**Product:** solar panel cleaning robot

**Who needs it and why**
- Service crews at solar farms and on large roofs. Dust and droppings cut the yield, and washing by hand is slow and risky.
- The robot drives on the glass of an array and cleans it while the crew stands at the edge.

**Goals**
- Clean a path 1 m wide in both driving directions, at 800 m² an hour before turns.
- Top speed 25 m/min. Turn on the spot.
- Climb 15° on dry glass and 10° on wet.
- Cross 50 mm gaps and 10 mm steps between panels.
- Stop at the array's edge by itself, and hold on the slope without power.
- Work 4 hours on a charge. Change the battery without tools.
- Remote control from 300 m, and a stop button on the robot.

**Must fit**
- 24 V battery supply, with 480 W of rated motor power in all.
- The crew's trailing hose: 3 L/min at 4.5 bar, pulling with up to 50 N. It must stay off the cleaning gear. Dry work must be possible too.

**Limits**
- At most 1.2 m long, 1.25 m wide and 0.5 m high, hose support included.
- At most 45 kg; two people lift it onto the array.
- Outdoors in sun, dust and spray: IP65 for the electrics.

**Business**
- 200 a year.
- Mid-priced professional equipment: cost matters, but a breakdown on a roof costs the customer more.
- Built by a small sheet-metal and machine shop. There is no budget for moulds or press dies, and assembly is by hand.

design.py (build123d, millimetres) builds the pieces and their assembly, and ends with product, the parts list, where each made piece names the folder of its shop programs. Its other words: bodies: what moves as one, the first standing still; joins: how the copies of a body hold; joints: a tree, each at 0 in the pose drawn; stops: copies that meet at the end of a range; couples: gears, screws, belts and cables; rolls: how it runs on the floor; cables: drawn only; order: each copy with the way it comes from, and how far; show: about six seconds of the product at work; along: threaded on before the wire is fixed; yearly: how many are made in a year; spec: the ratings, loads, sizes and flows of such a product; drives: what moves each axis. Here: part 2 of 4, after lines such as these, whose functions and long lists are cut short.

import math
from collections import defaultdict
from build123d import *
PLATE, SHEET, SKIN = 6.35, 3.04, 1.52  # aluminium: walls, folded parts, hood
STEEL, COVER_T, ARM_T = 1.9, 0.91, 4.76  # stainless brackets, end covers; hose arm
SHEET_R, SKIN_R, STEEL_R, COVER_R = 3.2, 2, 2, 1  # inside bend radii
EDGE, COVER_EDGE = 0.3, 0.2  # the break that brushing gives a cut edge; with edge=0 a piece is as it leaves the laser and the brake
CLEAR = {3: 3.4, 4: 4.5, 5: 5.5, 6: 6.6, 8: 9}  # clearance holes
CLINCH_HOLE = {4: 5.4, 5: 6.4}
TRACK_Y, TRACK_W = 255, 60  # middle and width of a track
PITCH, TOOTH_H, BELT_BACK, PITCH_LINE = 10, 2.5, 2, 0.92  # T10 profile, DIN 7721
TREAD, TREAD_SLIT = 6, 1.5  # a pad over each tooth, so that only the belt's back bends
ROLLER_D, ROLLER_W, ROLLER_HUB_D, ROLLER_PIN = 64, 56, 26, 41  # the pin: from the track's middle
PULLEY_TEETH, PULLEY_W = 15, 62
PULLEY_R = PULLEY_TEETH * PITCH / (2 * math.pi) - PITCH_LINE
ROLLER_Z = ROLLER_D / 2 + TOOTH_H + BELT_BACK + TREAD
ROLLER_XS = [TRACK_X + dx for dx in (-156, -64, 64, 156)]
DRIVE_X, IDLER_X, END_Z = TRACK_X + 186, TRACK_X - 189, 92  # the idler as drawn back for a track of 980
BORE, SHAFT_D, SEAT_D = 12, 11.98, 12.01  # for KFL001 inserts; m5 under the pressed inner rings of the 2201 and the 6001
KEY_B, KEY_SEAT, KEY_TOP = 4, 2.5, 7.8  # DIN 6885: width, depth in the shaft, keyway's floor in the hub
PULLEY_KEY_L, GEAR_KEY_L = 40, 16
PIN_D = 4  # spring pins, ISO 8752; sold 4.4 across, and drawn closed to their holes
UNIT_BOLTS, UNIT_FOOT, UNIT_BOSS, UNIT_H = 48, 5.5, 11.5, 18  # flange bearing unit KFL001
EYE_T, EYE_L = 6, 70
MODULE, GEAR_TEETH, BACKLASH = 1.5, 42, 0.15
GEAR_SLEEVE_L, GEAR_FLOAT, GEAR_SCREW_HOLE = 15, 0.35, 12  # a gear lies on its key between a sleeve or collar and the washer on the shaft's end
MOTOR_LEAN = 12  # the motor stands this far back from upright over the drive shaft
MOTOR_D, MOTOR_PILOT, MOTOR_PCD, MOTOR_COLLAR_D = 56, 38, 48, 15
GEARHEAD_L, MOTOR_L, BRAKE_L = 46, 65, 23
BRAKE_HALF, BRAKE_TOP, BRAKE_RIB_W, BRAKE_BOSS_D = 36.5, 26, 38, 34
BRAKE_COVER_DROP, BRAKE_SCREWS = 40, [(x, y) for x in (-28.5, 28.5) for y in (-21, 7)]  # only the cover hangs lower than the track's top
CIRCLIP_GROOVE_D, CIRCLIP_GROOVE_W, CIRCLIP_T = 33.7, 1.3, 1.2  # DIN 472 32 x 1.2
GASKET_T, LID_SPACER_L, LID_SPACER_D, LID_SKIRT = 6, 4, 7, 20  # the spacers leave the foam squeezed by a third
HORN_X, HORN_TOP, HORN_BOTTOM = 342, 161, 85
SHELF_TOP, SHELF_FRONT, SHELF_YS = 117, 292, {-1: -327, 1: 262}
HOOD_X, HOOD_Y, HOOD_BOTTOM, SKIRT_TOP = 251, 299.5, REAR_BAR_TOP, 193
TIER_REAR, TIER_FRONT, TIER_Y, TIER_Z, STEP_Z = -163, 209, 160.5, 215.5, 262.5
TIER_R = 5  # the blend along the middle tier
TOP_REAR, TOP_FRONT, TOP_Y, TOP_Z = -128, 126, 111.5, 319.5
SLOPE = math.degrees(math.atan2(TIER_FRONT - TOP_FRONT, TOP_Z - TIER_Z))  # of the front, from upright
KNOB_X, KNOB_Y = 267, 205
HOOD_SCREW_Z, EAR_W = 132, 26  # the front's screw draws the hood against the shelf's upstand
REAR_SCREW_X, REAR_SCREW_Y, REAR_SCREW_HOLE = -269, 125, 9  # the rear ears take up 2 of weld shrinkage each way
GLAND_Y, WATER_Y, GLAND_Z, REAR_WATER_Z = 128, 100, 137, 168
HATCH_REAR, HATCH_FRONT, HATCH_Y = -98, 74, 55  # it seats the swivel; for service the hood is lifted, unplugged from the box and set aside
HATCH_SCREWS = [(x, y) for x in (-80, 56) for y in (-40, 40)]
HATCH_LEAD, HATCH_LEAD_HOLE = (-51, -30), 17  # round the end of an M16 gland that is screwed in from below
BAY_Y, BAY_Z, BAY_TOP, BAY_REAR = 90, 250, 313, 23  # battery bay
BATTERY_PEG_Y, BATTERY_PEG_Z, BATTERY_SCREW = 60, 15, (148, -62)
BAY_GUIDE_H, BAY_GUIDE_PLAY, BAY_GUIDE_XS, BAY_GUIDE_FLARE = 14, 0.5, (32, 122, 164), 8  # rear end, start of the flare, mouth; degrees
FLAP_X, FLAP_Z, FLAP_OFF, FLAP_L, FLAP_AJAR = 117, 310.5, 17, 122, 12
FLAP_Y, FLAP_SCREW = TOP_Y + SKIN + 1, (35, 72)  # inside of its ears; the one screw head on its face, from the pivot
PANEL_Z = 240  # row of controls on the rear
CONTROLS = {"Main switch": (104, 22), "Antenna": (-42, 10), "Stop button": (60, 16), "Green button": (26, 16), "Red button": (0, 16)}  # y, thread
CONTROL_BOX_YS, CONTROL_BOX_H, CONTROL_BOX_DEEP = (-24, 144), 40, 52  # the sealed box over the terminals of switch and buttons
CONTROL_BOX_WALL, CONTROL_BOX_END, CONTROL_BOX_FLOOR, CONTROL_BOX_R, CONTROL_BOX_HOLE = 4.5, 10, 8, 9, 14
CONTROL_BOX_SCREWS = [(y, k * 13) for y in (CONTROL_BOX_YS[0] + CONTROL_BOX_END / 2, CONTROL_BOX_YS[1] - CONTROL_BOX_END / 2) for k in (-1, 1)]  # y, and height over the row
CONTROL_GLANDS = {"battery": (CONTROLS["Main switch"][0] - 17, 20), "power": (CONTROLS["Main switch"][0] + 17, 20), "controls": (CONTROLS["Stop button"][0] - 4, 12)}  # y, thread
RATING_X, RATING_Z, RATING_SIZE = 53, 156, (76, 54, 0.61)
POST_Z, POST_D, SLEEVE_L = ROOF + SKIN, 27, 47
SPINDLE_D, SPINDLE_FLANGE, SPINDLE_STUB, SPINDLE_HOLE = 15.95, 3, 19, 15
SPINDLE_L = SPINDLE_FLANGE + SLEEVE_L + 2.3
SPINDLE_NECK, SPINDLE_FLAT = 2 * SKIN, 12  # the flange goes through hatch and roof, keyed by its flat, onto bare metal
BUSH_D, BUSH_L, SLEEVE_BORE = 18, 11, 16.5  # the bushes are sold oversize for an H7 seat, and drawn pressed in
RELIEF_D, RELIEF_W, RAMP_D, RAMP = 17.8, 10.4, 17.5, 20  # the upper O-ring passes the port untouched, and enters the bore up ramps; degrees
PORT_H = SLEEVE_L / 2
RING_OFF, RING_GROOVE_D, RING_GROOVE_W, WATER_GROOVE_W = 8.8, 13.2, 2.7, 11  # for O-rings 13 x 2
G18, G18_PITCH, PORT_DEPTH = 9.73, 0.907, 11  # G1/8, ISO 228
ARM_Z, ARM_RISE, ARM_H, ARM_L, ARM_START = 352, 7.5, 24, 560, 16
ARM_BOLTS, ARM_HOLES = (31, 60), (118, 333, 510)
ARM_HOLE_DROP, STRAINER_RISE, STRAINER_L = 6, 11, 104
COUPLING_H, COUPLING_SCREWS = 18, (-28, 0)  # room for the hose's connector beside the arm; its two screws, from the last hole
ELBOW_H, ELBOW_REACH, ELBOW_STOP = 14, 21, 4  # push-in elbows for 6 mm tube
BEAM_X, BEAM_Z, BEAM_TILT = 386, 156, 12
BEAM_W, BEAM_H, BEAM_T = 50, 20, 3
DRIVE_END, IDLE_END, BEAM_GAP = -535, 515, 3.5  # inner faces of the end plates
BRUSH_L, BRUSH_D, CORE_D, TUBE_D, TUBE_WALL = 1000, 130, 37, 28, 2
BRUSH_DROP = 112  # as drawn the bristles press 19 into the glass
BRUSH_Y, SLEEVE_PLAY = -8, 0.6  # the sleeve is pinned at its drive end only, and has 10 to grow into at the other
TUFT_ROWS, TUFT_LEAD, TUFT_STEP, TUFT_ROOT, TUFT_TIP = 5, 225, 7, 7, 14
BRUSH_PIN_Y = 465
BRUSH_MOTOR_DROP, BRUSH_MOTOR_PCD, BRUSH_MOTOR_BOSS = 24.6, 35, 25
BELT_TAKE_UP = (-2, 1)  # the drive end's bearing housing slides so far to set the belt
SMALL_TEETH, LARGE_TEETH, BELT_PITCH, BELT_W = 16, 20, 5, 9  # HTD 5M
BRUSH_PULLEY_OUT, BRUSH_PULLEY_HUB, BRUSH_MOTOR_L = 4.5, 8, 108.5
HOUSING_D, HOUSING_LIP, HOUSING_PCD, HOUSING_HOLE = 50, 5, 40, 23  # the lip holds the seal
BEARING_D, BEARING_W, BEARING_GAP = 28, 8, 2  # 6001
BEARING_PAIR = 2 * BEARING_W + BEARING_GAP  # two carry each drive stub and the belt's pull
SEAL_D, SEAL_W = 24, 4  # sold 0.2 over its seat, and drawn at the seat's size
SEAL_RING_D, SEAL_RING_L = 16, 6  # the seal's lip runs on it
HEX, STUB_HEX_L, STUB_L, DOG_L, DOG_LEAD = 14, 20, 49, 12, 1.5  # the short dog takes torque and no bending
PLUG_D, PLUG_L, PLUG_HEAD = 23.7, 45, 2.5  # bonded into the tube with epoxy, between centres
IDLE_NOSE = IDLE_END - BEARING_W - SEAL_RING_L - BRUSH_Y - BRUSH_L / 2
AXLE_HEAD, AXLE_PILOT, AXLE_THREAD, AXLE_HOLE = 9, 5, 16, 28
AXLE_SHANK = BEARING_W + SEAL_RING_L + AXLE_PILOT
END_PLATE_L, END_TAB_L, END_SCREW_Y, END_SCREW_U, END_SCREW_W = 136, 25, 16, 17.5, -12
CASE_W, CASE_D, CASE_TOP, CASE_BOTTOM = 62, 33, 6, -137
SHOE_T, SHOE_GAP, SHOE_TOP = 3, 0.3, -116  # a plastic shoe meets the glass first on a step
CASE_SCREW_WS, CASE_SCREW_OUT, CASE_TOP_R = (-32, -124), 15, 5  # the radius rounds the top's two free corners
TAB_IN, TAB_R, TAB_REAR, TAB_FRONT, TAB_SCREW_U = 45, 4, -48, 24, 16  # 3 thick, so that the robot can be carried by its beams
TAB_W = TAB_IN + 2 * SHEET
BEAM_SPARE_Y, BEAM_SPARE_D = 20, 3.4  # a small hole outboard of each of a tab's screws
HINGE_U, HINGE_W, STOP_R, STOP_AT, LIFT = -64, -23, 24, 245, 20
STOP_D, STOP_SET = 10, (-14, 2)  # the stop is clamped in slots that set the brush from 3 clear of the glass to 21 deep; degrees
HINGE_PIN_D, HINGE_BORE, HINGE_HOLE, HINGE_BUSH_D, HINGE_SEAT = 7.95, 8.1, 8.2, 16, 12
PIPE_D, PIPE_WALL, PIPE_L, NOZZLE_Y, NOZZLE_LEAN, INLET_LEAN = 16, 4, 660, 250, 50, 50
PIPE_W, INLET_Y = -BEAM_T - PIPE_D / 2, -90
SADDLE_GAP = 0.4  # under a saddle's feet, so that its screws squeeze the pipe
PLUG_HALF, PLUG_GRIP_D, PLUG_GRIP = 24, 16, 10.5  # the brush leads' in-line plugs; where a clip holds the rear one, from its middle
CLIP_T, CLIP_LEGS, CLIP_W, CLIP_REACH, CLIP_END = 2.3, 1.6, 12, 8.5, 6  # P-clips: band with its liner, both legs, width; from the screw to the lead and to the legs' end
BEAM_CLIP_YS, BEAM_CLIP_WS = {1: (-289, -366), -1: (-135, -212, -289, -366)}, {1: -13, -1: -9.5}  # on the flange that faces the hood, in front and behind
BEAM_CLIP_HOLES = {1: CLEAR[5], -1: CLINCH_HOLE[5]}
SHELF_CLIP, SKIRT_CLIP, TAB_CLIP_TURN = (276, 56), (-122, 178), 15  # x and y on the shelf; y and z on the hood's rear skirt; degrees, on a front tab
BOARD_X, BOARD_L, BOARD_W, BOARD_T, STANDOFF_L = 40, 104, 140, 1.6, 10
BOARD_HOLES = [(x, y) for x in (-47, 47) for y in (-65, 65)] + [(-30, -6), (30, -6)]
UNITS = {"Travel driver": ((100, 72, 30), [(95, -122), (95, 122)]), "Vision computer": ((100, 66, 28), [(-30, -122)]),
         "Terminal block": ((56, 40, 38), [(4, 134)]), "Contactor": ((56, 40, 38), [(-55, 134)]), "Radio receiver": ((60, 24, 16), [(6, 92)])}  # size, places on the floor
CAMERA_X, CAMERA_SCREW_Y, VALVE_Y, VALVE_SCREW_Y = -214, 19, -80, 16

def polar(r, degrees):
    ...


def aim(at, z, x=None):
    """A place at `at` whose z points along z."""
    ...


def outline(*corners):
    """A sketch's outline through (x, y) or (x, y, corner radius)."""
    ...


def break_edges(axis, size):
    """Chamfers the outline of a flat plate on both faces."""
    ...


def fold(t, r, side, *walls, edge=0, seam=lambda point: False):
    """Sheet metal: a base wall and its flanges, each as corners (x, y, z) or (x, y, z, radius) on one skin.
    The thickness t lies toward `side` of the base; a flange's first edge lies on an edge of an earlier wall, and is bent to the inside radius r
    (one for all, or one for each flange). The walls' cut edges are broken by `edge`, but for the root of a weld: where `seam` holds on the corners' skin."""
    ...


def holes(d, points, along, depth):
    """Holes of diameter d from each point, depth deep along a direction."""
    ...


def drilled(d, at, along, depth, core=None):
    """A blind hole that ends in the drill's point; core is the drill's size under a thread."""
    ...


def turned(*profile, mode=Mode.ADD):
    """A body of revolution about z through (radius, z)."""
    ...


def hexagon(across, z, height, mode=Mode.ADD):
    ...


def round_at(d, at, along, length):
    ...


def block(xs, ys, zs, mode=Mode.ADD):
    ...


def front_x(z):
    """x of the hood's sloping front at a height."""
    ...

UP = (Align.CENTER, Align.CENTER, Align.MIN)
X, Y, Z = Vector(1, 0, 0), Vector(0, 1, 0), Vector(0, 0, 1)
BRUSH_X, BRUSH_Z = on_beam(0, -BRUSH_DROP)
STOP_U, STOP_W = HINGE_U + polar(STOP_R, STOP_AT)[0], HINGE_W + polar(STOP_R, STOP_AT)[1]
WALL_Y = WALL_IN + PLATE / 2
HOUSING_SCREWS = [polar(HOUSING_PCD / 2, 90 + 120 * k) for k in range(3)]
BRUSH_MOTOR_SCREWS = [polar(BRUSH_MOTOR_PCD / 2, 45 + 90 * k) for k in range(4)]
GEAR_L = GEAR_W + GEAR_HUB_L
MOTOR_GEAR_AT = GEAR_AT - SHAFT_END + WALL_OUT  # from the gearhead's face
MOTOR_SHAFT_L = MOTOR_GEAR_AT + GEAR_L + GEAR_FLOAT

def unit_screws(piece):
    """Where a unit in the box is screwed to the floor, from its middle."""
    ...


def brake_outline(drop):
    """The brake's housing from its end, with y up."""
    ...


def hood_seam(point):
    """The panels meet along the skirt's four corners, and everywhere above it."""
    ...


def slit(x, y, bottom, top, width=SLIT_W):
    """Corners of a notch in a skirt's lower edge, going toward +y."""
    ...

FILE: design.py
def make_hood_front(edge=EDGE):
    x, step, low, foot = HOOD_X, front_x(STEP_Z), SHELF_TOP + SKIN + SKIN_R, SHELF_TOP
    tab = EAR_W / 2
    ear = [[(x, s * KNOB_Y - tab, foot), (x, s * KNOB_Y + tab, foot), (KNOB_X + tab, s * KNOB_Y + tab, foot, 4), (KNOB_X + tab, s * KNOB_Y - tab, foot, 4)] for s in (-1, 1)]
    right, left = slit(x, -WALL_Y, low, HORN_TOP + 8), slit(x, WALL_Y, low, HORN_TOP + 8)
    right[0], left[3] = (*right[0][:2], foot), (*left[3][:2], foot)
    with BuildPart() as front:
        fold(SKIN, SKIN_R, X,
             [(x, HOOD_Y, SKIRT_TOP), (x, -HOOD_Y, SKIRT_TOP), (x, -HOOD_Y, foot), *right, *slit(x, (GLAND_Y + WATER_Y) / 2 + 1, low, GLAND_Z + 14, 54), *left, (x, HOOD_Y, foot)],
             [(x, HOOD_Y, SKIRT_TOP), (x, -HOOD_Y, SKIRT_TOP), (TIER_FRONT, -TIER_Y, TIER_Z), (TIER_FRONT, TIER_Y, TIER_Z)],
             [(TIER_FRONT, TIER_Y, TIER_Z), (TIER_FRONT, -TIER_Y, TIER_Z), (step, -TIER_Y, STEP_Z, TIER_R + 2), (step, -TOP_Y, STEP_Z), (TOP_FRONT, -TOP_Y, TOP_Z, SKIN_R + 1),
              (TOP_FRONT, TOP_Y, TOP_Z, SKIN_R + 1), (step, TOP_Y, STEP_Z), (step, TIER_Y, STEP_Z, TIER_R + 2)],
             *ear, edge=edge, seam=hood_seam)
        holes(CLEAR[6], [(x, 0, HOOD_SCREW_Z)], X, SKIN)
        holes(CLEAR[6], [(KNOB_X, s * KNOB_Y, foot) for s in (-1, 1)], Z, SKIN)
        middle, (c, sine) = (BAY_Z - 3 + BAY_TOP) / 2, polar(1, SLOPE)
        with BuildSketch(Plane((front_x(middle), 0, middle), x_dir=Y, z_dir=(c, 0, sine))):  # the battery's door
            RectangleRounded(2 * BAY_Y, (BAY_TOP - BAY_Z + 3) / c, 3)
        extrude(amount=SKIN, mode=Mode.SUBTRACT)
    return front.part


def make_hood_rear(edge=EDGE):
    """Its skirt has open slits for the horns and for the rear beam's water tube."""
    x, foot, tab = -HOOD_X, HOOD_BOTTOM, EAR_W / 2
    ears = [[(x, y - tab, foot), (x, y + tab, foot), (REAR_SCREW_X - tab, y + tab, foot, 4), (REAR_SCREW_X - tab, y - tab, foot, 4)] for y in (-REAR_SCREW_Y, REAR_SCREW_Y)]
    slits = [*slit(x, -WALL_Y, foot, HORN_TOP + 3), *slit(x, VALVE_Y, foot, REAR_WATER_Z + 8, 14), *slit(x, WALL_Y, foot, HORN_TOP + 3)]
    with BuildPart() as rear:
        fold(SKIN, SKIN_R, -X,
             [(x, HOOD_Y, SKIRT_TOP), (x, -HOOD_Y, SKIRT_TOP), (x, -HOOD_Y, foot), *slits, (x, HOOD_Y, foot)],
             [(x, HOOD_Y, SKIRT_TOP), (x, -HOOD_Y, SKIRT_TOP), (TIER_REAR, -TIER_Y, TIER_Z), (TIER_REAR, TIER_Y, TIER_Z)],
             [(TIER_REAR, TIER_Y, TIER_Z), (TIER_REAR, -TIER_Y, TIER_Z), (TIER_REAR, -TIER_Y, STEP_Z, TIER_R), (TIER_REAR, TIER_Y, STEP_Z, TIER_R)],
             [(TIER_REAR, -TOP_Y, STEP_Z), (TIER_REAR, TOP_Y, STEP_Z), (TOP_REAR, TOP_Y, TOP_Z, SKIN_R + 1), (TOP_REAR, -TOP_Y, TOP_Z, SKIN_R + 1)],
             *ears, edge=edge, seam=hood_seam)
        holes(REAR_SCREW_HOLE, [(REAR_SCREW_X, s * REAR_SCREW_Y, foot) for s in (-1, 1)], Z, SKIN)
        for y, d in CONTROLS.values():
            holes(d + 0.2, [(TIER_REAR, y, PANEL_Z)], -X, SKIN)
        holes(CLEAR[4], [(TIER_REAR, y, PANEL_Z + z) for y, z in CONTROL_BOX_SCREWS], -X, SKIN)
        holes(CLINCH_HOLE[5], [(x, *SKIRT_CLIP)], -X, SKIN)
    return rear.part


def control_box_outline(end=0, side=0, r=3):
    """x runs along the row of controls; end and side: how far the outline is set in."""
    (first, last), h = CONTROL_BOX_YS, CONTROL_BOX_H / 2 - side
    return outline((first + end, -h, r), (last - end, -h, r), (last - end, h, r), (first + end, h, r))


def make_control_box():
    """Its rim lies on z = 0, and its floor is tapped for three glands."""
    with BuildPart() as box:
        extrude(control_box_outline(), CONTROL_BOX_DEEP)
        extrude(control_box_outline(CONTROL_BOX_END, CONTROL_BOX_WALL, CONTROL_BOX_R), CONTROL_BOX_DEEP - CONTROL_BOX_FLOOR, mode=Mode.SUBTRACT)
        for x, y in CONTROL_BOX_SCREWS:
            drilled(4, (x, y, 0), Z, CONTROL_BOX_HOLE, core=3.3)
        for x, d in CONTROL_GLANDS.values():
            holes(d, [(x, 0, CONTROL_BOX_DEEP)], -Z, CONTROL_BOX_FLOOR)
    return box.part


def make_control_gasket():
    """Closed-cell EPDM, with a hole round each control's nut; spacers leave it squeezed by a third."""
    with BuildPart() as gasket:
        with BuildSketch():
            add(control_box_outline(-2, 0))
            for x, d in CONTROLS.values():
                if x > CONTROL_BOX_YS[0]:
                    with Locations((x, 0)):
                        Circle(d / 2 + 3.5, mode=Mode.SUBTRACT)
            with Locations(*CONTROL_BOX_SCREWS):
                Circle(LID_SPACER_D / 2, mode=Mode.SUBTRACT)
        extrude(amount=GASKET_T)
    return gasket.part


def spindle_hole():
    """The D that the spindle's flange stands in, with its flat toward +y."""
    with BuildSketch(mode=Mode.PRIVATE) as hole:
        Circle(POST_D / 2 + 0.25)
        with Locations((0, SPINDLE_FLAT + 0.2)):
            Rectangle(POST_D, POST_D, align=(Align.CENTER, Align.MIN), mode=Mode.SUBTRACT)
    return hole.sketch


def make_hood_top(edge=EDGE):
    with BuildPart() as top:
        fold(SKIN, SKIN_R, Z,
             [(TOP_REAR, -TOP_Y, TOP_Z), (TOP_FRONT, -TOP_Y, TOP_Z), (TOP_FRONT, TOP_Y, TOP_Z), (TOP_REAR, TOP_Y, TOP_Z)],
             *[[(TOP_REAR, y, TOP_Z), (TOP_FRONT, y, TOP_Z), (front_x(STEP_Z), y, STEP_Z), (TIER_REAR, y, STEP_Z)] for y in (-TOP_Y, TOP_Y)], edge=edge, seam=hood_seam)
        extrude(Pos(0, 0, TOP_Z) * spindle_hole(), SKIN, mode=Mode.SUBTRACT)
        holes(HATCH_LEAD_HOLE, [(*HATCH_LEAD, TOP_Z)], Z, SKIN)
        holes(CLEAR[4], [(x, y, TOP_Z) for x, y in HATCH_SCREWS], Z, SKIN)
        for s in (-1, 1):
            holes(CLEAR[5], [(FLAP_X, s * TOP_Y, FLAP_Z)], s * Y, SKIN)
    return top.part


def make_battery_tray():
    """Spans the hood's middle tier behind the flap."""
    z, front, w = BAY_Z, front_x(BAY_Z) - 4, TIER_Y
    with BuildPart() as tray:
        fold(SHEET, SHEET_R, -Z,
             [(BAY_REAR, -w, z), (front, -w, z), (front, w, z), (BAY_REAR, w, z)],
             [(front, -w, z), (front, w, z), (front, w, z - 20), (front, -w, z - 20)],
             [(BAY_REAR, -BAY_Y, z), (BAY_REAR, BAY_Y, z), (BAY_REAR, BAY_Y, z + 26, 3), (BAY_REAR, -BAY_Y, z + 26, 3)])
        holes(6.5, [(BAY_REAR, s * BATTERY_PEG_Y, z + BATTERY_PEG_Z) for s in (-1, 1)], -X, SHEET)
        holes(CLINCH_HOLE[5], [(*BATTERY_SCREW, z)], -Z, SHEET)
    return tray.part


def make_battery_guide():
    """Stands on the tray with the pack's side at y = 0; its mouth flares wider than the door."""
    (rear, knee, mouth), h = BAY_GUIDE_XS, BAY_GUIDE_H
    out = (mouth - knee) * math.tan(math.radians(BAY_GUIDE_FLARE))
    with BuildPart() as guide:
        fold(SHEET, SHEET_R, Y,
             [(rear, 0, 0), (knee, 0, 0), (knee, 0, h), (rear, 0, h)],
             [(knee, 0, 0), (knee, 0, h), (mouth, out, h), (mouth, out, 0)])
    return guide.part


def swivel_seat(t, screw, lead):
    with BuildSketch() as seat:
        with Locations(((HATCH_REAR + HATCH_FRONT) / 2, 0)):
            RectangleRounded(HATCH_FRONT - HATCH_REAR, 2 * HATCH_Y, 2)
        with Locations(*HATCH_SCREWS):
            Circle(screw / 2, mode=Mode.SUBTRACT)
        with Locations(HATCH_LEAD):
            Circle(lead / 2, mode=Mode.SUBTRACT)
    extrude(seat.sketch, t)


def make_hatch():
    with BuildPart() as hatch:
        swivel_seat(SKIN, CLEAR[4], HATCH_LEAD_HOLE)
        extrude(spindle_hole(), SKIN, mode=Mode.SUBTRACT)
    return hatch.part


def make_swivel_plate():
    """Under the roof, tapped M4 and M16 x 1.5; it takes the hose arm's moment."""
    with BuildPart() as plate:
        swivel_seat(PLATE, 4, 16)
        holes(16.4, [(0, 0, 0)], Z, PLATE)
    return plate.part


def make_flap(edge=EDGE):
    """Its pivot is the y axis, and it reaches along +x."""
    z, w, ear = FLAP_OFF, FLAP_Y, 8
    with BuildPart() as flap:
        fold(SKIN, SKIN_R, Z,
             [(0, -w, z), (2 * ear, -w, z), (2 * ear, 4 - w, z), (2 * ear + 3, 4 - w, z), (2 * ear + 3, -w, z), (FLAP_L, -w, z, 2),
              (FLAP_L, w, z, 2), (2 * ear + 3, w, z), (2 * ear + 3, w - 4, z), (2 * ear, w - 4, z), (2 * ear, w, z), (0, w, z)],
             *[[(0, y, z), (2 * ear, y, z), (2 * ear, y, 4, 3), (4, y, -ear, 5), (-ear, y, -ear, 6), (-ear, y, 4, 4), (0, y, z - 5)] for y in (-w, w)], edge=edge)
        for s in (-1, 1):
            holes(5.2, [(0, s * w, 0)], s * Y, SKIN)
        holes(CLEAR[5], [(*FLAP_SCREW, z)], Z, SKIN)
    return flap.part


def make_rating_plate():
    with BuildPart() as plate:
        with BuildSketch():
            RectangleRounded(*RATING_SIZE[:2], 1.5)
        extrude(amount=RATING_SIZE[2])
    return plate.part


# ================================================================ hose swivel
def make_spindle():
    """z = 0 is the hatch's top. Water comes in between the two O-rings and leaves downward."""
    r, port, top, seat = SPINDLE_D / 2, SPINDLE_FLANGE + 1 + PORT_H, SPINDLE_L, -SPINDLE_NECK
    with BuildPart() as spindle:
        turned((0, -SPINDLE_STUB), (7, -SPINDLE_STUB), (8, 1 - SPINDLE_STUB), (8, seat - 3), (6.8, seat - 3), (6.8, seat), (POST_D / 2, seat), (POST_D / 2, SPINDLE_FLANGE),
               (r, SPINDLE_FLANGE), (r, top - 1.5), (r - 0.7, top), (0, top))
        block((SPINDLE_FLAT, POST_D), (-POST_D, POST_D), (seat, SPINDLE_FLANGE), Mode.SUBTRACT)
        for z, width, d in ((port - RING_OFF, RING_GROOVE_W, RING_GROOVE_D), (port + RING_OFF, RING_GROOVE_W, RING_GROOVE_D), (port, WATER_GROOVE_W, RING_GROOVE_D)):
            with BuildSketch(Plane.XY.offset(z)):
                Circle(POST_D / 2)
                Circle(d / 2, mode=Mode.SUBTRACT)
            extrude(amount=width / 2, both=True, mode=Mode.SUBTRACT)
        drilled(6, (0, 0, -SPINDLE_STUB), Z, SPINDLE_STUB + port + 2.5)
        drilled(G18, (0, 0, -SPINDLE_STUB), Z, PORT_DEPTH, core=8.8)
        drilled(8, (0, 0, top), -Z, SPINDLE_HOLE, core=6.8)
        holes(4, [(0, r, port)], -Y, 2 * r)
    return spindle.part


def sleeve_section(seat_d, bore_d):
    """Radius and z of the sleeve: a bush's seat, a ramp and an O-ring's land at each end, and the relief round the port."""
    r, seat, bore, mouth, ramp = POST_D / 2, seat_d / 2, bore_d / 2, BUSH_D / 2, math.tan(math.radians(RAMP))
    relief = PORT_H - RELIEF_W / 2
    half = [(r, 0.5), (r - 0.5, 0), (mouth + 0.4, 0), (seat, 0.4 + mouth - seat), (seat, BUSH_L), (RAMP_D / 2, BUSH_L), (bore, BUSH_L + (RAMP_D / 2 - bore) / ramp),
            (bore, relief - (RELIEF_D / 2 - bore) / ramp), (RELIEF_D / 2, relief)]
    return half + [(radius, SLEEVE_L - z) for radius, z in half[::-1]]


def make_swivel_sleeve():
    with BuildPart() as sleeve:
        turned(*sleeve_section(BUSH_D, SLEEVE_BORE))
        holes(G18, [(0, 0, PORT_H)], Y, POST_D / 2)
    return sleeve.part


def make_swivel_lug():
    """Welded to the sleeve. x runs out along the arm from the post's axis, y up."""
    lean, h = math.tan(math.radians(ARM_RISE)), ARM_H / 2
    root = POST_D / 2 / math.cos(math.radians(ARM_RISE))
    with BuildPart() as lug:
        with BuildSketch():
            add(outline((root - h * lean, -h), (ARM_BOLTS[1] + 12, -h, 4), (ARM_BOLTS[1] + 12, h, 4), (root + h * lean, h)))
            with Locations(*[(x, 0) for x in ARM_BOLTS]):
                Circle(CLEAR[5] / 2, mode=Mode.SUBTRACT)
        extrude(amount=SHEET / 2, both=True)
    return lug.part


def make_hose_arm(edge=EDGE):
    h = ARM_H / 2
    with BuildPart() as arm:
        with BuildSketch():
            add(outline((ARM_START + 2, -h, 2), (ARM_L, -h, 3), (ARM_L, h, 3), (ARM_START + 4, h, 2)))
            with Locations(*[(x, 0) for x in ARM_BOLTS]):
                Circle(CLEAR[5] / 2, mode=Mode.SUBTRACT)
            with Locations(*[(x, -ARM_HOLE_DROP) for x in (*ARM_HOLES[:2], *[ARM_HOLES[2] + dx for dx in COUPLING_SCREWS])]):
                Circle(CLEAR[4] / 2, mode=Mode.SUBTRACT)
        extrude(amount=ARM_T)
        break_edges(Axis.Z, edge)
    return arm.part


# ================================================================ brush units
def make_beam():
    with BuildPart() as beam:
        with BuildSketch(Plane.XZ.offset(-DRIVE_END - BEAM_GAP)):
            Rectangle(BEAM_W, BEAM_H, align=(Align.CENTER, Align.MAX))
            with Locations((0, -BEAM_T)):
                Rectangle(BEAM_W - 2 * BEAM_T, BEAM_H, align=(Align.CENTER, Align.MAX), mode=Mode.SUBTRACT)
        extrude(amount=-(IDLE_END - DRIVE_END - 2 * BEAM_GAP))
        ends = (DRIVE_END + END_SCREW_Y, IDLE_END - END_SCREW_Y)
        for k in (-1, 1):
            holes(CLINCH_HOLE[4], [(k * END_SCREW_U, y, 0) for y in ends], -Z, BEAM_T)
            holes(CLINCH_HOLE[4], [(k * BEAM_W / 2, y, END_SCREW_W) for y in ends], -k * X, BEAM_T)
            holes(CLEAR[5], [(k * TAB_SCREW_U, s * WALL_Y, 0) for s in (-1, 1)], -Z, BEAM_T)
            holes(BEAM_SPARE_D, [(k * TAB_SCREW_U, s * (WALL_Y + BEAM_SPARE_Y), 0) for s in (-1, 1)], -Z, BEAM_T)
            holes(BEAM_CLIP_HOLES[k], [(-k * BEAM_W / 2, y, BEAM_CLIP_WS[k]) for y in BEAM_CLIP_YS[k]], k * X, BEAM_T)
    return beam.part


def make_beam_tab():
    """The fork that straddles a horn; its middle is y = 0, and its ears bear on the beam's side."""
    w, root, notch, tail = TAB_IN / 2, -BEAM_W / 2, 6, 13
    neck, relief = w - TAB_R - SHEET / 2, root + 3.5
    half = [(TAB_REAR, notch, 0), (TAB_REAR, w, 0), (root, w, 0), (root, neck, 0, 1.5), (relief, neck, 0, 1.5), (relief, w, 0), (-2, w, 0, 2), (-2, tail, 0, 2), (TAB_FRONT, tail, 0, 2)]
    arc = [Vector(HINGE_U, HINGE_W) + Vector(*polar(STOP_R, STOP_AT + a)) for a in (STOP_SET[0], 0, STOP_SET[1])]
    with BuildPart() as tab:
        fold(SHEET, TAB_R, Z,
             [(root - 3, notch, 0, 2), *half, *[(p[0], -p[1], *p[2:]) for p in half[::-1]], (root - 3, -notch, 0, 2)],
             *[[(TAB_REAR, y, 0), (root, y, 0), (root, y, -BEAM_H, 2), (HINGE_U + 13, y, HINGE_W - 8, 10), (STOP_U + 5, y, STOP_W - 13, 8), (STOP_U - 19, y, STOP_W - 1, 8),
                (HINGE_U - 7, y, HINGE_W + 11, 8), (TAB_REAR, y, -9, 2)] for y in (-w, w)])
        holes(CLEAR[5], [(k * TAB_SCREW_U, 0, 0) for k in (-1, 1)], Z, SHEET)
        holes(HINGE_HOLE, [(HINGE_U, -TAB_W, HINGE_W)], Y, 2 * TAB_W)
        with BuildSketch(Plane.XZ):
            SlotArc(Edge.make_three_point_arc(*arc), CLEAR[5])
        extrude(amount=TAB_W, both=True, mode=Mode.SUBTRACT)
    return tab.part


def make_hinge_bush():
    """Its spigot, below z = 0, is pressed into the horn."""
    r, seat, b, top = HINGE_BUSH_D / 2, HINGE_SEAT / 2 + 0.04, HINGE_BORE / 2, (TAB_IN - PLATE) / 2 - 0.5
    with BuildPart() as bush:
        turned((b, -3), (seat - 0.4, -3), (seat, -2.6), (seat, 0), (r, 0), (r, top - 0.5), (r - 0.5, top), (b + 0.5, top), (b, top - 0.5))
    return bush.part


def end_plate():
    """Its inner face is y = 0, and it shuts its cover. Three tabs reach along +y round the beam, and two flanges the other way."""
    b, w, ear, low = BEAM_W / 2, CASE_W / 2 - COVER_T - 0.1, -BEAM_H - 1, -END_PLATE_L
    top, out = ear - 3.5, -CASE_SCREW_OUT - 8
    half = [(b, 0, 0), (b, 0, ear), (b - 5, 0, ear), (b - 5, 0, top), (w, 0, top), (w, 0, low)]
    fold(SHEET, SHEET_R, -Y,
         [*half, *[(-p[0], *p[1:]) for p in half[::-1]]],
         [(-b, 0, 0), (b, 0, 0), (b, END_TAB_L, 0, 3), (-b, END_TAB_L, 0, 3)],
         *[[(u, 0, -SHEET_R - 1), (u, 0, ear), (u, END_TAB_L, ear, 3), (u, END_TAB_L, -SHEET_R - 1, 3)] for u in (-b, b)],
         *[[(u, 0, top), (u, 0, low), (u, out, low, 3), (u, out, top, 3)] for u in (-w, w)])
    for k in (-1, 1):
        holes(CLEAR[4], [(k * END_SCREW_U, END_SCREW_Y, 0)], Z, SHEET)
        holes(CLEAR[4], [(k * b, END_SCREW_Y, END_SCREW_W)], k * X, SHEET)
        holes(CLINCH_HOLE[4], [(k * w, -CASE_SCREW_OUT, z) for z in CASE_SCREW_WS], -k * X, SHEET)


def make_idle_end_plate():
    with BuildPart() as plate:
        end_plate()
        holes(HOUSING_HOLE, [(0, 0, -BRUSH_DROP)], -Y, SHEET)
        holes(CLEAR[4], [(u, 0, w - BRUSH_DROP) for u, w in HOUSING_SCREWS], -Y, SHEET)
    return plate.part


def make_drive_end_plate():
    """The housing's three screws stand clear of belt and pulley, so that they are tightened with the belt taut."""
    with BuildPart() as plate:
        end_plate()
        holes(BRUSH_MOTOR_BOSS + 0.2, [(0, 0, -BRUSH_MOTOR_DROP)], -Y, SHEET)
        holes(CLEAR[4], [(u, 0, w - BRUSH_MOTOR_DROP) for u, w in BRUSH_MOTOR_SCREWS], -Y, SHEET)
        with BuildSketch(Plane.XZ):
            for d, places in ((HOUSING_HOLE - 2, [(0, 0)]), (CLEAR[4], HOUSING_SCREWS)):
                with Locations(*[(u, w - BRUSH_DROP + sum(BELT_TAKE_UP) / 2) for u, w in places]):
                    SlotCenterToCenter(BELT_TAKE_UP[1] - BELT_TAKE_UP[0], d, rotation=90)
        extrude(amount=SHEET, mode=Mode.SUBTRACT)
    return plate.part


def make_end_cover(edge=COVER_EDGE):
    """Open toward +y; its rim lies at y = 0."""
    y, w, top, bottom = COVER_T - CASE_D, CASE_W / 2 - COVER_T, CASE_TOP - COVER_T, CASE_BOTTOM + COVER_T
    corners = [(-w, y, bottom), (w, y, bottom), (w, y, top), (-w, y, top)]
    edges = [(Vector(a), Vector(b)) for a, b in zip(corners, corners[1:] + corners[:1])]
    sides = [(a + gap, b - gap) for a, b in edges for gap in [(b - a).normalized() * (COVER_R + 0.4)]]  # open corners
    with BuildPart() as cover:
        fold(COVER_T, COVER_R, -Y, corners, *[[a, b, (b.X, 0, b.Z, r), (a.X, 0, a.Z, r)] for (a, b), r in zip(sides, (1, 1, CASE_TOP_R, 1))], edge=edge)
        for k in (-1, 1):
            holes(CLEAR[4], [(k * w, -CASE_SCREW_OUT, z) for z in CASE_SCREW_WS], k * X, COVER_T)
    return cover.part


def make_case_shoe():
    """Lies round the foot of an end cover, under its two lower screws."""
    w, low, y = CASE_W / 2, CASE_BOTTOM - SHOE_GAP, -CASE_D
    with BuildPart() as shoe:
        fold(SHOE_T, SHOE_T, -Z,
             [(-w, y, low), (w, y, low), (w, 0, low), (-w, 0, low)],
             *[[(u, y, low), (u, 0, low), (u, 0, SHOE_TOP, 4), (u, y, SHOE_TOP, 4)] for u in (-w, w)])
        for k in (-1, 1):
            holes(CLEAR[4], [(k * w, -CASE_SCREW_OUT, CASE_SCREW_WS[1])], k * X, SHOE_T)
    return shoe.part


def bearing_housing(deep):
    """Seats on an end plate at z = 0, which shuts the bearings in; a lip seal closes it toward the brush."""
    r, seat, seal, top = HOUSING_D / 2, BEARING_D / 2, SEAL_D / 2, deep + HOUSING_LIP
    turned((seat + 0.5, 0), (r - 0.5, 0), (r, 0.5), (r, top - 1), (r - 1, top), (seal + 0.5, top), (seal, top - 0.5), (seal, deep + 0.1), (seat, deep + 0.1), (seat, 0.5))


def make_bearing_housing():
    with BuildPart() as housing:
        bearing_housing(BEARING_W)
        holes(4, [(x, y, 0) for x, y in HOUSING_SCREWS], Z, BEARING_W + HOUSING_LIP)
    return housing.part


def make_stub_housing():
    with BuildPart() as housing:
        bearing_housing(BEARING_PAIR)
        for x, y in HOUSING_SCREWS:
            drilled(4, (x, y, 0), Z, BEARING_W + HOUSING_LIP, core=3.3)
    return housing.part


def make_drive_stub():
    """The hexagon dog stands on z = 0; the journal below it carries the seal's ring, two pressed bearings and the pulley."""
    r, seat = SHAFT_D / 2, SEAL_RING_L + BEARING_PAIR
    with BuildPart() as stub:
        turned((0, 0), (HEX, 0), (HEX, STUB_HEX_L - HEX + 6), (6, STUB_HEX_L), (0, STUB_HEX_L))
        hexagon(HEX, 0, STUB_HEX_L, Mode.INTERSECT)
        turned((0, -STUB_L), (r - 0.7, -STUB_L), (r, 0.7 - STUB_L), (r, -seat), (SEAT_D / 2, -seat), (SEAT_D / 2, 0), (0, 0))
        block((r - 1, BORE), (-BORE, BORE), (-STUB_L, -seat - BRUSH_PULLEY_OUT), Mode.SUBTRACT)  # flat for the set screw
    return stub.part


def make_brush_axle():
    """Screws through the far bearing into the roller, with thread lock. With that end plate's four screws out, the roller pulls from its dog."""
    r, tip = SHAFT_D / 2, AXLE_SHANK + AXLE_THREAD
    with BuildPart() as axle:
        hexagon(HEX, 0, -AXLE_HEAD)
        turned((0, 0), (r, 0), (r, AXLE_SHANK - 0.7), (r - 0.7, AXLE_SHANK), (3.1, AXLE_SHANK), (3.1, AXLE_SHANK + 3), (4, AXLE_SHANK + 3), (4, tip - 1), (3, tip), (0, tip))
    return axle.part


def brush_plug(*end):
    """A plug goes into the tube along +z, as far as z = 0."""
    r = PLUG_D / 2
    turned(*end, (r, 0), (r, PLUG_L - 1), (r - 1, PLUG_L), (0, PLUG_L))
    holes(PIN_D, [(r, 0, BRUSH_L / 2 - BRUSH_PIN_Y)], -X, PLUG_D)


def make_drive_plug():
    with BuildPart() as plug:
        brush_plug((0, -PLUG_HEAD), (CORE_D / 2 - 0.5, -PLUG_HEAD), (CORE_D / 2, 0.5 - PLUG_HEAD), (CORE_D / 2, 0))
        hexagon(HEX + 0.15, -PLUG_HEAD, DOG_L, Mode.SUBTRACT)
        holes(17, [(0, 0, DOG_L - PLUG_HEAD)], Z, PLUG_L)
        turned((0, -PLUG_HEAD), (HEX / 2 + DOG_LEAD, -PLUG_HEAD), (HEX / 2, DOG_LEAD - PLUG_HEAD), (0, DOG_LEAD - PLUG_HEAD), mode=Mode.SUBTRACT)
    return plug.part


def make_idle_plug():
    """Its head is as thick as the tube, so that the sleeve slides on over it and grows along it."""
    r, nose = TUBE_D / 2, -IDLE_NOSE
    with BuildPart() as plug:
        brush_plug((0, nose), (r - 1, nose), (r, nose + 1), (r, 0))
        holes(BORE, [(0, 0, nose)], Z, AXLE_PILOT + 1)
        drilled(8, (0, 0, nose), Z, AXLE_HOLE, core=6.8)
    return plug.part


def make_brush_tube():
    with BuildPart() as tube:
        with BuildSketch():
            Circle(TUBE_D / 2)
            Circle(TUBE_D / 2 - TUBE_WALL, mode=Mode.SUBTRACT)
        extrude(amount=BRUSH_L / 2, both=True)
        holes(PIN_D, [(TUBE_D, 0, s * BRUSH_PIN_Y) for s in (-1, 1)], -X, 2 * TUBE_D)
    return tube.part


def pipe_way(lean):
    """A direction from the spray pipe, leaning outward from straight down."""
    down, out = polar(1, lean)
    return Vector(out, 0, -down)


def make_spray_pipe():
    with BuildPart() as pipe:
        with BuildSketch(Plane.XZ):
            Circle(PIPE_D / 2)
            Circle(PIPE_D / 2 - PIPE_WALL, mode=Mode.SUBTRACT)
        extrude(amount=PIPE_L / 2, both=True)
        for s in (-1, 1):
            drilled(G18, (0, s * PIPE_L / 2, 0), -s * Y, PORT_DEPTH, core=8.8)
        holes(6, [(0, s * NOZZLE_Y, 0) for s in (-1, 1)], pipe_way(NOZZLE_LEAN), PIPE_D)
        holes(6, [(0, INLET_Y, 0)], pipe_way(-INLET_LEAN), PIPE_D)
    return pipe.part

def make_control_board():
    with BuildPart() as board:
        with BuildSketch():
            Rectangle(BOARD_L, BOARD_W)
            with Locations(*BOARD_HOLES):
                Circle(3.2 / 2, mode=Mode.SUBTRACT)
        extrude(amount=BOARD_T)
    return board.part


# ================================================================ bought: fasteners
def make_cap_screw(d, length):
    head, key = {5: (8.5, 4), 6: (10, 5), 8: (13, 6)}[d]
    with BuildPart() as screw:
        turned((0, -length), (d / 2, -length), (d / 2, 0), (head / 2, 0), (head / 2, d - 0.5), (head / 2 - 0.5, d), (0, d))
        hexagon(key, d / 2, d, Mode.SUBTRACT)
    return screw.part


def make_button_screw(d, length):
    r, h, key = 0.95 * d, 0.55 * d, {3: 2, 4: 2.5, 5: 3}[d]
    with BuildPart() as screw:
        turned((0, -length), (d / 2, -length), (d / 2, 0), (r, 0), (r, 0.2 * h), (0.75 * r, 0.7 * h), (0.42 * r, h), (0, h))
        hexagon(key, 0.3 * h, h, Mode.SUBTRACT)
    return screw.part


def make_hexagon_bolt(d, length):
    across, height = {5: (8, 3.5), 6: (10, 4), 8: (13, 5.3)}[d]
    with BuildPart() as bolt:
        hexagon(across, 0, height)
        round_at(d, (0, 0, 0), -Z, length)
    return bolt.part


def make_set_screw(d, length):
    with BuildPart() as screw:
        round_at(d, (0, 0, 0), -Z, length)
        hexagon(d / 2, 0, -1.5, Mode.SUBTRACT)
    return screw.part


def make_knob_screw():
    with BuildPart() as knob:
        turned((0, -8), (2.5, -8), (2.5, 0), (6, 0), (6, 3), (10, 4), (10, 10), (8.5, 11.5), (0, 11.5))
        holes(6, [(*polar(11.3, 60 * k), 3) for k in range(6)], Z, 9)
    return knob.part


def make_nut(d, across, height, collar=0):
    with BuildPart() as nut:
        hexagon(across, 0, height)
        if collar:
            round_at(across - 0.2, (0, 0, height), Z, collar)
        holes(d, [(0, 0, 0)], Z, height + collar)
    return nut.part


def make_ring(bore, d, height):
    """A washer, a sleeve or a bearing's ring."""
    with BuildPart() as ring:
        turned((bore / 2, 0), (d / 2, 0), (d / 2, height), (bore / 2, height))
    return ring.part


def make_clinch_nut(d):
    r, body, shank = d / 2, {4: 7.9, 5: 8.7}[d] / 2, CLINCH_HOLE[d] / 2
    with BuildPart() as nut:
        turned((r, -0.9), (shank, -0.9), (shank, 0), (body, 0), (body, 2), (r, 2))
    return nut.part


def make_e_clip():
    with BuildPart() as clip:
        with BuildSketch():
            Circle(6)
            Circle(3, mode=Mode.SUBTRACT)
            Polygon((0, -2.6), (7, -3.6), (7, 3.6), (0, 2.6), align=None, mode=Mode.SUBTRACT)
        extrude(amount=0.7)
    return clip.part


def make_circlip():
    """Sprung into its groove; its gap is at -y."""
    r, gap, lug = CIRCLIP_GROOVE_D / 2, 6.6, 5
    with BuildPart() as clip:
        with BuildSketch():
            Circle(r)
            with Locations((0, -0.6)):
                Circle(r - 2.6, mode=Mode.SUBTRACT)
            with Locations(*[polar(r - lug / 2, 270 + k * 24) for k in (-1, 1)]):
                Circle(lug / 2 - 0.1)
                Circle(lug / 4, mode=Mode.SUBTRACT)
            Rectangle(gap, 2 * r, align=(Align.CENTER, Align.MAX), mode=Mode.SUBTRACT)
        extrude(amount=CIRCLIP_T)
    return clip.part


def make_beam_pin():
    r, groove = HINGE_PIN_D / 2, TAB_W + 0.4
    with BuildPart() as pin:
        turned((0, -3), (5.5, -3), (6, -2.5), (6, 0), (r, 0), (r, groove), (3, groove), (3, groove + 0.75), (r, groove + 0.75), (r, groove + 2.5), (r - 0.7, groove + 3.2), (0, groove + 3.2))
    return pin.part


def make_spring_pin(length):
    with BuildPart() as pin:
        with BuildSketch():
            Circle(PIN_D / 2)
            Circle(PIN_D / 2 - 0.8, mode=Mode.SUBTRACT)
            Rectangle(0.5, PIN_D, align=(Align.CENTER, Align.MAX), mode=Mode.SUBTRACT)
        extrude(amount=length / 2, both=True)
    return pin.part


def key_on_shaft(z, length):
    with BuildSketch(Plane.YZ.offset(SHAFT_D / 2 - KEY_SEAT)) as key:
        with Locations((0, z)):
            SlotOverall(length, KEY_B, rotation=90)
    extrude(key.sketch, KEY_B)


def make_key(length):
    with BuildPart() as key:
        key_on_shaft(0, length)
    return key.part


def make_eye_bolt():
    with BuildPart() as bolt:
        Cylinder(6, EYE_T)
        round_at(5, (0, 0, 0), -X, EYE_L)
        Cylinder(5.05 / 2, EYE_T, mode=Mode.SUBTRACT)
    return bolt.part


def make_gland(d):
    across, cap, top, bore = {12: (15, 16.7, 22, 6.2), 16: (19, 21.2, 25, 7.2), 20: (25, 26, 27, 10.2)}[d]
    with BuildPart() as gland:
        turned((0, -8), (d / 2, -8), (d / 2, 0), (d / 2 - 0.4, 3.5), (d / 2 - 0.4, 5.5), (cap / 2, 5.5), (cap / 2, top - 5), (cap / 2 - 2.7, top), (0, top))
        hexagon(across, 0, 3.5)
        holes(bore, [(0, 0, -8)], Z, top + 8)
    return gland.part


# ================================================================ bought: running gear
def make_unit_housing():
    """Oval flange unit KFL001, with the outer ring and seal of its insert."""
    big, small, ear = 19, 7.5, UNIT_BOLTS / 2
    tangent = math.degrees(math.acos((big - small) / ear))
    (bx, by), (sx, sy) = polar(big, tangent), polar(small, tangent)
    with BuildPart() as housing:
        with BuildSketch():
            Circle(big)
            Polygon((ear + sx, sy), (bx, by), (-bx, by), (-ear - sx, sy), (-ear - sx, -sy), (-bx, -by), (bx, -by), (ear + sx, -sy), align=None)
            with Locations((-ear, 0), (ear, 0)):
                Circle(small)
                Circle(7 / 2, mode=Mode.SUBTRACT)
        extrude(amount=UNIT_FOOT)
        turned((0, UNIT_FOOT), (17.5, UNIT_FOOT), (17, UNIT_BOSS - 1), (16, UNIT_BOSS), (12.5, UNIT_BOSS), (12.5, UNIT_BOSS - 2.5), (0, UNIT_BOSS - 2.5))
        holes(18.1, [(0, 0, 0)], Z, UNIT_BOSS)
    return housing.part


GRUBS = [(Vector(*polar(1, a), 0), Vector(0, 0, UNIT_H - 3)) for a in (-30, 90)]  # direction and height


def make_unit_ring():
    with BuildPart() as ring:
        turned((BORE / 2, 1.8), (9, 1.8), (9, UNIT_H), (BORE / 2, UNIT_H))
        for way, at in GRUBS:
            holes(4, [at], way, 10)
    return ring.part


def make_shaft_seal():
    r, b = SEAL_D / 2, SEAL_RING_D / 2
    with BuildPart() as seal:
        turned((b + 1, 0), (r, 0), (r, SEAL_W), (r - 1, SEAL_W), (r - 1, 1.2), (b + 1.6, 1.2), (b + 1.6, SEAL_W - 0.5), (b + 0.6, SEAL_W - 0.5), (b, SEAL_W - 1.5))
    return seal.part


class Loop:
    """The pitch line of a belt round wheels (x, y, pitch radius), anticlockwise; it starts where it meets the first."""

    def __init__(self, wheels, pitch):
        pairs = list(zip(wheels, wheels[1:] + wheels[:1]))
        spans = [math.dist(a[:2], b[:2]) for a, b in pairs]
        leaves = [math.atan2(b[1] - a[1], b[0] - a[0]) - math.acos((a[2] - b[2]) / span) for (a, b), span in zip(pairs, spans)]
        self.arcs, self.length = [], 0
        for k, ((a, b), span) in enumerate(zip(pairs, spans)):
            sweep = (leaves[k] - leaves[k - 1]) % math.tau
            self.arcs.append((self.length, *a, leaves[k - 1], sweep))
            self.length += a[2] * sweep + math.sqrt(span ** 2 - (a[2] - b[2]) ** 2)
        self.teeth = round(self.length / pitch)
        self.step = self.length / self.teeth

    def point(self, s, h):
        """s along the pitch line and h outside it."""
        s %= self.length
        start, x, y, r, first, sweep = [arc for arc in self.arcs if arc[0] <= s][-1]
        a, run = first + min(sweep, (s - start) / r), max(0, s - start - r * sweep)
        return x + (r + h) * math.cos(a) - run * math.sin(a), y + (r + h) * math.sin(a) + run * math.cos(a)

    def phase(self, k, degrees):
        """How far along the pitch line a tooth lies that is seen in this direction from wheel k."""
        start, _, _, r, first, _ = self.arcs[k]
        return start + r * ((math.radians(degrees) - first) % math.tau)

    def tooth_on(self, k, phase):
        """The direction from wheel k to the tooth in the middle of its wrap, in degrees."""
        start, _, _, r, first, sweep = self.arcs[k]
        s = phase + self.step * round((start + r * sweep / 2 - phase) / self.step)
        return math.degrees(first + (s - start) / r)

    def section(self, back, tooth, phase):
        """The belt seen from the side; tooth: the corners of half a tooth, along and outside the pitch line."""
        arcs = [[self.point(start + r * sweep * t, back) for t in (0, 0.5, 1)] for start, _, _, r, _, sweep in self.arcs]
        outside = [edge for arc, after in zip(arcs, arcs[1:] + arcs[:1]) for edge in (Edge.make_three_point_arc(*arc), Edge.make_line(arc[2], after[0]))]
        corners = [(-u, h) for u, h in tooth[::-1]] + tooth
        return Face(Wire(outside), [Wire.make_polygon([self.point(phase + k * self.step + u, h) for k in range(self.teeth) for u, h in corners])])


ON_PULLEY, ON_ROLLER = PULLEY_R + PITCH_LINE + 0.15, ROLLER_D / 2 + TOOTH_H + PITCH_LINE
TRACK = Loop([(DRIVE_X, END_Z, ON_PULLEY), (IDLER_X, END_Z, ON_PULLEY), (ROLLER_XS[0], ROLLER_Z, ON_ROLLER), (ROLLER_XS[-1], ROLLER_Z, ON_ROLLER)], PITCH)
DRIVE_TURN = 90 + MOTOR_LEAN + 9 * 360 / GEAR_TEETH  # the keyways, so that gears and track are in mesh
MOTOR_TURN = 90 + MOTOR_LEAN + 180 / GEAR_TEETH
TRACK_PHASE = TRACK.phase(0, DRIVE_TURN - 11 * 180 / PULLEY_TEETH)
IDLER_TURN = TRACK.tooth_on(1, TRACK_PHASE) - 5 * 180 / PULLEY_TEETH


def make_track():
    """In a sketch of x and z."""
    back, half = BELT_BACK - PITCH_LINE, TREAD_SLIT / 2
    slit_corners = ((-half, back), (half, back), (half, back + TREAD + 1), (-half, back + TREAD + 1))
    with BuildPart() as track:
        with BuildSketch():
            add(TRACK.section(back + TREAD, [(1.75, 0.1 - PITCH_LINE - TOOTH_H), (2.65, -PITCH_LINE)], TRACK_PHASE))
            add([outline(*[TRACK.point(TRACK_PHASE + (k + 0.5) * TRACK.step + u, h) for u, h in slit_corners]) for k in range(TRACK.teeth)], mode=Mode.SUBTRACT)
        extrude(amount=TRACK_W / 2, both=True)
    return track.part


def make_travel_motor():
    """Gearhead and brushless motor; the shaft points along +z."""
    r = MOTOR_D / 2
    with BuildPart() as motor:
        turned((0, 3), (MOTOR_PILOT / 2, 3), (MOTOR_PILOT / 2, 0), (r, 0), (r, -GEARHEAD_L), (r - 1, -GEARHEAD_L), (r - 1, -GEARHEAD_L - 2), (r, -GEARHEAD_L - 2),
               (r, -GEARHEAD_L - MOTOR_L), (0, -GEARHEAD_L - MOTOR_L))
        holes(MOTOR_COLLAR_D + 0.1, [(0, 0, 3)], -Z, 13)
        holes(5, [(*polar(MOTOR_PCD / 2, 45 + 90 * k), 0) for k in range(4)], -Z, 12)
    return motor.part


def make_travel_brake():
    """The black housing of brake and Hall sensors; y is up, and it hangs no lower than the motor."""
    z = -GEARHEAD_L - MOTOR_L
    end, boss = z - BRAKE_L, BRAKE_BOSS_D / 2
    with BuildPart() as brake:
        with BuildSketch(Plane.XY.offset(z)):
            add(brake_outline(MOTOR_D / 2))
        extrude(amount=-BRAKE_L)
        turned((0, end), (boss, end), (boss, end - 3), (boss - 1, end - 6), (9, end - 6), (9, end - 5), (0, end - 5))
        holes(4, [(x, y, end) for x, y in BRAKE_SCREWS], Z, 9)
    return brake.part


def make_travel_motor_shaft():
    r, collar = SHAFT_D / 2, MOTOR_COLLAR_D / 2
    with BuildPart() as shaft:
        turned((0, -10), (collar, -10), (collar, MOTOR_GEAR_AT), (r, MOTOR_GEAR_AT), (r, MOTOR_SHAFT_L - 0.7), (r - 0.7, MOTOR_SHAFT_L), (0, MOTOR_SHAFT_L))
        key_on_shaft(MOTOR_GEAR_AT + GEAR_L / 2, GEAR_KEY_L)
        holes(5, [(0, 0, MOTOR_SHAFT_L)], -Z, GEAR_SCREW_HOLE)
    return shaft.part


# ================================================================ bought: brush units
def make_brush_motor():
    with BuildPart() as motor:
        turned((0, 2.5), (BRUSH_MOTOR_BOSS / 2, 2.5), (BRUSH_MOTOR_BOSS / 2, 0), (21, 0), (21, -41.5), (20.9, -41.5), (20.9, -BRUSH_MOTOR_L), (0, -BRUSH_MOTOR_L))
        holes(8.1, [(0, 0, 2.5)], -Z, 10.5)
        holes(4, [(x, y, 0) for x, y in BRUSH_MOTOR_SCREWS], -Z, 8)
    return motor.part


def make_brush_motor_shaft():
    with BuildPart() as shaft:
        round_at(7.99, (0, 0, -8), Z, 30)
        block((3, 5), (-4, 4), (6, 22), Mode.SUBTRACT)
    return shaft.part


def pitch_radius(teeth):
    return teeth * BELT_PITCH / math.tau


def make_belt_pulley(teeth, bore, flange):
    """HTD 5M, with a groove and the set screw on +x; flange: how far its rims stand over the teeth."""
    r, hub, face = pitch_radius(teeth) - 0.57, BRUSH_PULLEY_HUB, BELT_W + 2
    with BuildPart() as pulley:
        round_at(bore + 9, (0, 0, 0), Z, hub)
        with BuildSketch(Plane.XY.offset(hub + 1.5)):
            Circle(r)
            with PolarLocations(r, teeth):
                SlotOverall(4.4, 3.3, mode=Mode.SUBTRACT)
        extrude(amount=face)
        for z in (hub, hub + 1.5 + face):
            round_at(2 * (r + flange) if flange else bore + 9, (0, 0, z), Z, 1.5)
        holes(bore, [(0, 0, 0)], Z, hub + face + 3)
        holes(4, [(0, 0, hub / 2)], X, r)
    return pulley.part


BRUSH_BELT = Loop([(0, -BRUSH_MOTOR_DROP, pitch_radius(SMALL_TEETH) + 0.08), (0, -BRUSH_DROP, pitch_radius(LARGE_TEETH) + 0.08)], BELT_PITCH)
BELT_PHASE = BRUSH_BELT.phase(1, 270 - BEAM_TILT)


def make_brush_belt():
    with BuildPart() as belt:
        with BuildSketch():
            add(BRUSH_BELT.section(1.1, [(0.6, -2.55), (1.35, -1.8), (1.55, -0.57)], BELT_PHASE))
        extrude(amount=BELT_W / 2, both=True)
    return belt.part


def make_brush_core():
    """The plastic sleeve that holds the tufts."""
    with BuildPart() as core:
        with BuildSketch():
            Circle(CORE_D / 2)
            Circle((TUBE_D + SLEEVE_PLAY) / 2, mode=Mode.SUBTRACT)
        extrude(amount=BRUSH_L / 2, both=True)
        holes(PIN_D, [(CORE_D, 0, -BRUSH_PIN_Y)], -X, 2 * CORE_D)
    return core.part


def make_bristles():
    """Tufts in left-hand rows round z; x is up. All are 46.5 long; those on the glass are drawn bent aside, as they stand there."""
    count, free, shapes, tufts = int((BRUSH_L - TUFT_ROOT) / TUFT_STEP), (BRUSH_D - CORE_D) / 2, {}, []  # the roots fill the sleeve, and the tips reach past its ends
    root, tip = [Wire.make_polygon([(*polar(d / 2, 60 * n), h) for n in range(6)]) for d, h in ((TUFT_ROOT, 0), (TUFT_TIP, free))]
    for row in range(TUFT_ROWS):
        for k in range(count + 1):
            z = (k - count / 2) * TUFT_STEP
            turn = (360 * (row / TUFT_ROWS - z / TUFT_LEAD) + 180) % 360 - 180
            up, side = polar(1, turn)
            if abs(z + BRUSH_PIN_Y) < TUFT_STEP + 2 and abs(side) < 0.55:
                continue  # room for the pin
            height = BRUSH_Z + up * CORE_D / 2
            lean = next(a for a in range(0, 90, 3) if height + polar(free, abs(turn) - a)[0] > polar(TUFT_TIP / 2, abs(turn) - a)[1]) * (-1 if turn > 0 else 1)
            if lean not in shapes:
                shapes[lean] = Solid.make_loft([root, Rot(lean, 0, 0) * tip], ruled=True)
            tufts.append(aim((up * CORE_D / 2, side * CORE_D / 2, z), (up, side, 0), Z) * shapes[lean])
    return Compound(tufts)


def make_pipe_saddle():
    """The beam's underside is at z = 0, and the pipe runs along y."""
    r, ear, foot = PIPE_D / 2, TAB_SCREW_U + 5.5, -SADDLE_GAP
    with BuildPart() as saddle:
        with BuildSketch(Plane.XZ):
            add(outline((-ear, foot), (-ear, foot - 1), (-r - 1, foot - 1), (-r - 1, -PIPE_D - 1, r + 1), (r + 1, -PIPE_D - 1, r + 1), (r + 1, foot - 1), (ear, foot - 1), (ear, foot),
                        (r, foot), (r, -PIPE_D, r), (-r, -PIPE_D, r), (-r, foot)))
        extrude(amount=6, both=True)
        holes(CLEAR[5], [(k * TAB_SCREW_U, 0, foot) for k in (-1, 1)], -Z, 1)
    return saddle.part


def make_nozzle():
    with BuildPart() as nozzle:
        turned((0, -4), (3, -4), (3, 9), (2, 10), (0, 10))
        hexagon(8, 0, 4)
        holes(3, [(0, 0, -4)], Z, 11)
        holes(1.1, [(0, 0, 0)], Z, 10)
    return nozzle.part


def make_pipe_plug():
    with BuildPart() as plug:
        round_at(G18, (0, 0, 0), -Z, 8)
        hexagon(5, 0, -4, Mode.SUBTRACT)
    return plug.part


def make_elbow(thread, length, across):
    """Push-in elbow: the thread points to -z, and the tube goes in from +x."""
    with BuildPart() as elbow:
        round_at(thread, (0, 0, 0), -Z, length)
        hexagon(across, 0, 5)
        round_at(across - 1, (0, 0, 5), Z, ELBOW_H - 5)
        round_at(12.8, (-6.4, 0, ELBOW_H), X, ELBOW_REACH + 6.4)
        holes(thread / 2, [(0, 0, -length)], Z, length + ELBOW_H)
        holes(4, [(-2, 0, ELBOW_H)], X, ELBOW_REACH)
        holes(6, [(ELBOW_STOP, 0, ELBOW_H)], X, ELBOW_REACH)
    return elbow.part


def make_lead_plug():
    with BuildPart() as plug:
        turned((0, -PLUG_HALF), (5.5, -PLUG_HALF), (8, -17), (8, -4), (9.5, -4), (9.5, 7), (8, 7), (8, 17), (6, PLUG_HALF), (0, PLUG_HALF))
    return plug.part


def clip_centre(d):
    """Where a P-clip holds what is d across."""
    return Vector(CLIP_REACH + d / 2, 0, CLIP_T + d / 2)


def make_lead_clip(d):
    """A P-clip, drawn closed: its legs lie on z = 0 with the screw at the origin, and the lead runs along y."""
    at = clip_centre(d)
    with BuildPart() as clip:
        with BuildSketch():
            add(outline((at.X, -CLIP_W / 2), (at.X, CLIP_W / 2), (-CLIP_END, CLIP_W / 2, 4), (-CLIP_END, -CLIP_W / 2, 4)))
            Circle(5.3 / 2, mode=Mode.SUBTRACT)
        extrude(amount=CLIP_LEGS)
        with BuildSketch(Plane.XZ):
            with Locations((at.X, at.Z)):
                Circle(at.Z - 0.1)
                Circle(d / 2, mode=Mode.SUBTRACT)
        extrude(amount=CLIP_W / 2, both=True)
    return clip.part


# ================================================================ bought: hose swivel
def make_swivel_bush():
    with BuildPart() as bush:
        turned((8, -BUSH_L), (BUSH_D / 2 - 0.4, -BUSH_L), (BUSH_D / 2, 0.8 - BUSH_L), (BUSH_D / 2, 0), (12, 0), (12, 1), (8.3, 1), (8, 0.7))
    return bush.part


def make_o_ring():
    with BuildPart() as ring:
        Torus(13 / 2 + 1, 1)
    return ring.part


def make_strainer():
    """Its stem plugs into an elbow, whose axis crosses z = 0."""
    with BuildPart() as strainer:
        turned((2, ELBOW_STOP), (3, ELBOW_STOP), (3, 46), (6, 47), (6, 53), (10, 56), (10, 88), (7, STRAINER_L - 12), (2, STRAINER_L - 12))
    return strainer.part


def make_strainer_collar():
    with BuildPart() as collar:
        turned((3, STRAINER_L - 12), (7, STRAINER_L - 12), (8.5, STRAINER_L - 9), (8.5, STRAINER_L - 2), (7, STRAINER_L), (3, STRAINER_L))
    return collar.part


def make_tube_clip():
    """Its foot lies on z = 0, and the tube runs along x."""
    with BuildPart() as clip:
        block((-5, 5), (-5, 10), (0, 1))
        round_at(8.4, (-5, 10, 4.2), X, 10)
        holes(6.2, [(-5, 10, 4.2)], X, 10)
        holes(CLEAR[4], [(0, 0, 0)], Z, 1)
    return clip.part


def make_hose_coupling():
    """Its foot lies on z = 0, on two screws: the tube goes in from -x, and the hose's quick connector onto the nipple."""
    first, last = COUPLING_SCREWS
    with BuildPart() as coupling:
        with Locations(Pos(0, 0, COUPLING_H) * Rot(0, 90, 0)):
            add(Solid.revolve(outline((0, first - 24), (6.4, first - 24), (6.4, first - 10), (9, first - 10), (9, 26), (8, 26), (8, 33), (6, 34), (6, 38), (8, 39), (8, 48), (7, 50), (0, 50))
                              .rotate(Axis.X, 90), 360, Axis.Z))
        block((first - 8, last + 8), (-6, 6), (0, COUPLING_H - 4))
        holes(6, [(first - 24, 0, COUPLING_H)], X, 74 - first)
        holes(4, [(x, 0, 0) for x in COUPLING_SCREWS], Z, 12.5)
    return coupling.part


def make_box_unit(piece):
    """A cased unit that is screwed to the floor from below, with cooling ribs on its sides."""
    length, width, height = UNITS[piece][0]
    with BuildPart() as unit:
        Box(length, width, height, align=UP)
        chamfer(unit.faces().sort_by(Axis.Z)[-1].edges(), 1.5)
        for y in (-width / 2, width / 2):
            for z in range(6, height - 5, 6):
                block((-length, length), (y - 2, y + 2), (z, z + 2.5), Mode.SUBTRACT)
        holes(4, [(x, y, 0) for x, y in unit_screws(piece)], Z, 8)
    return unit.part
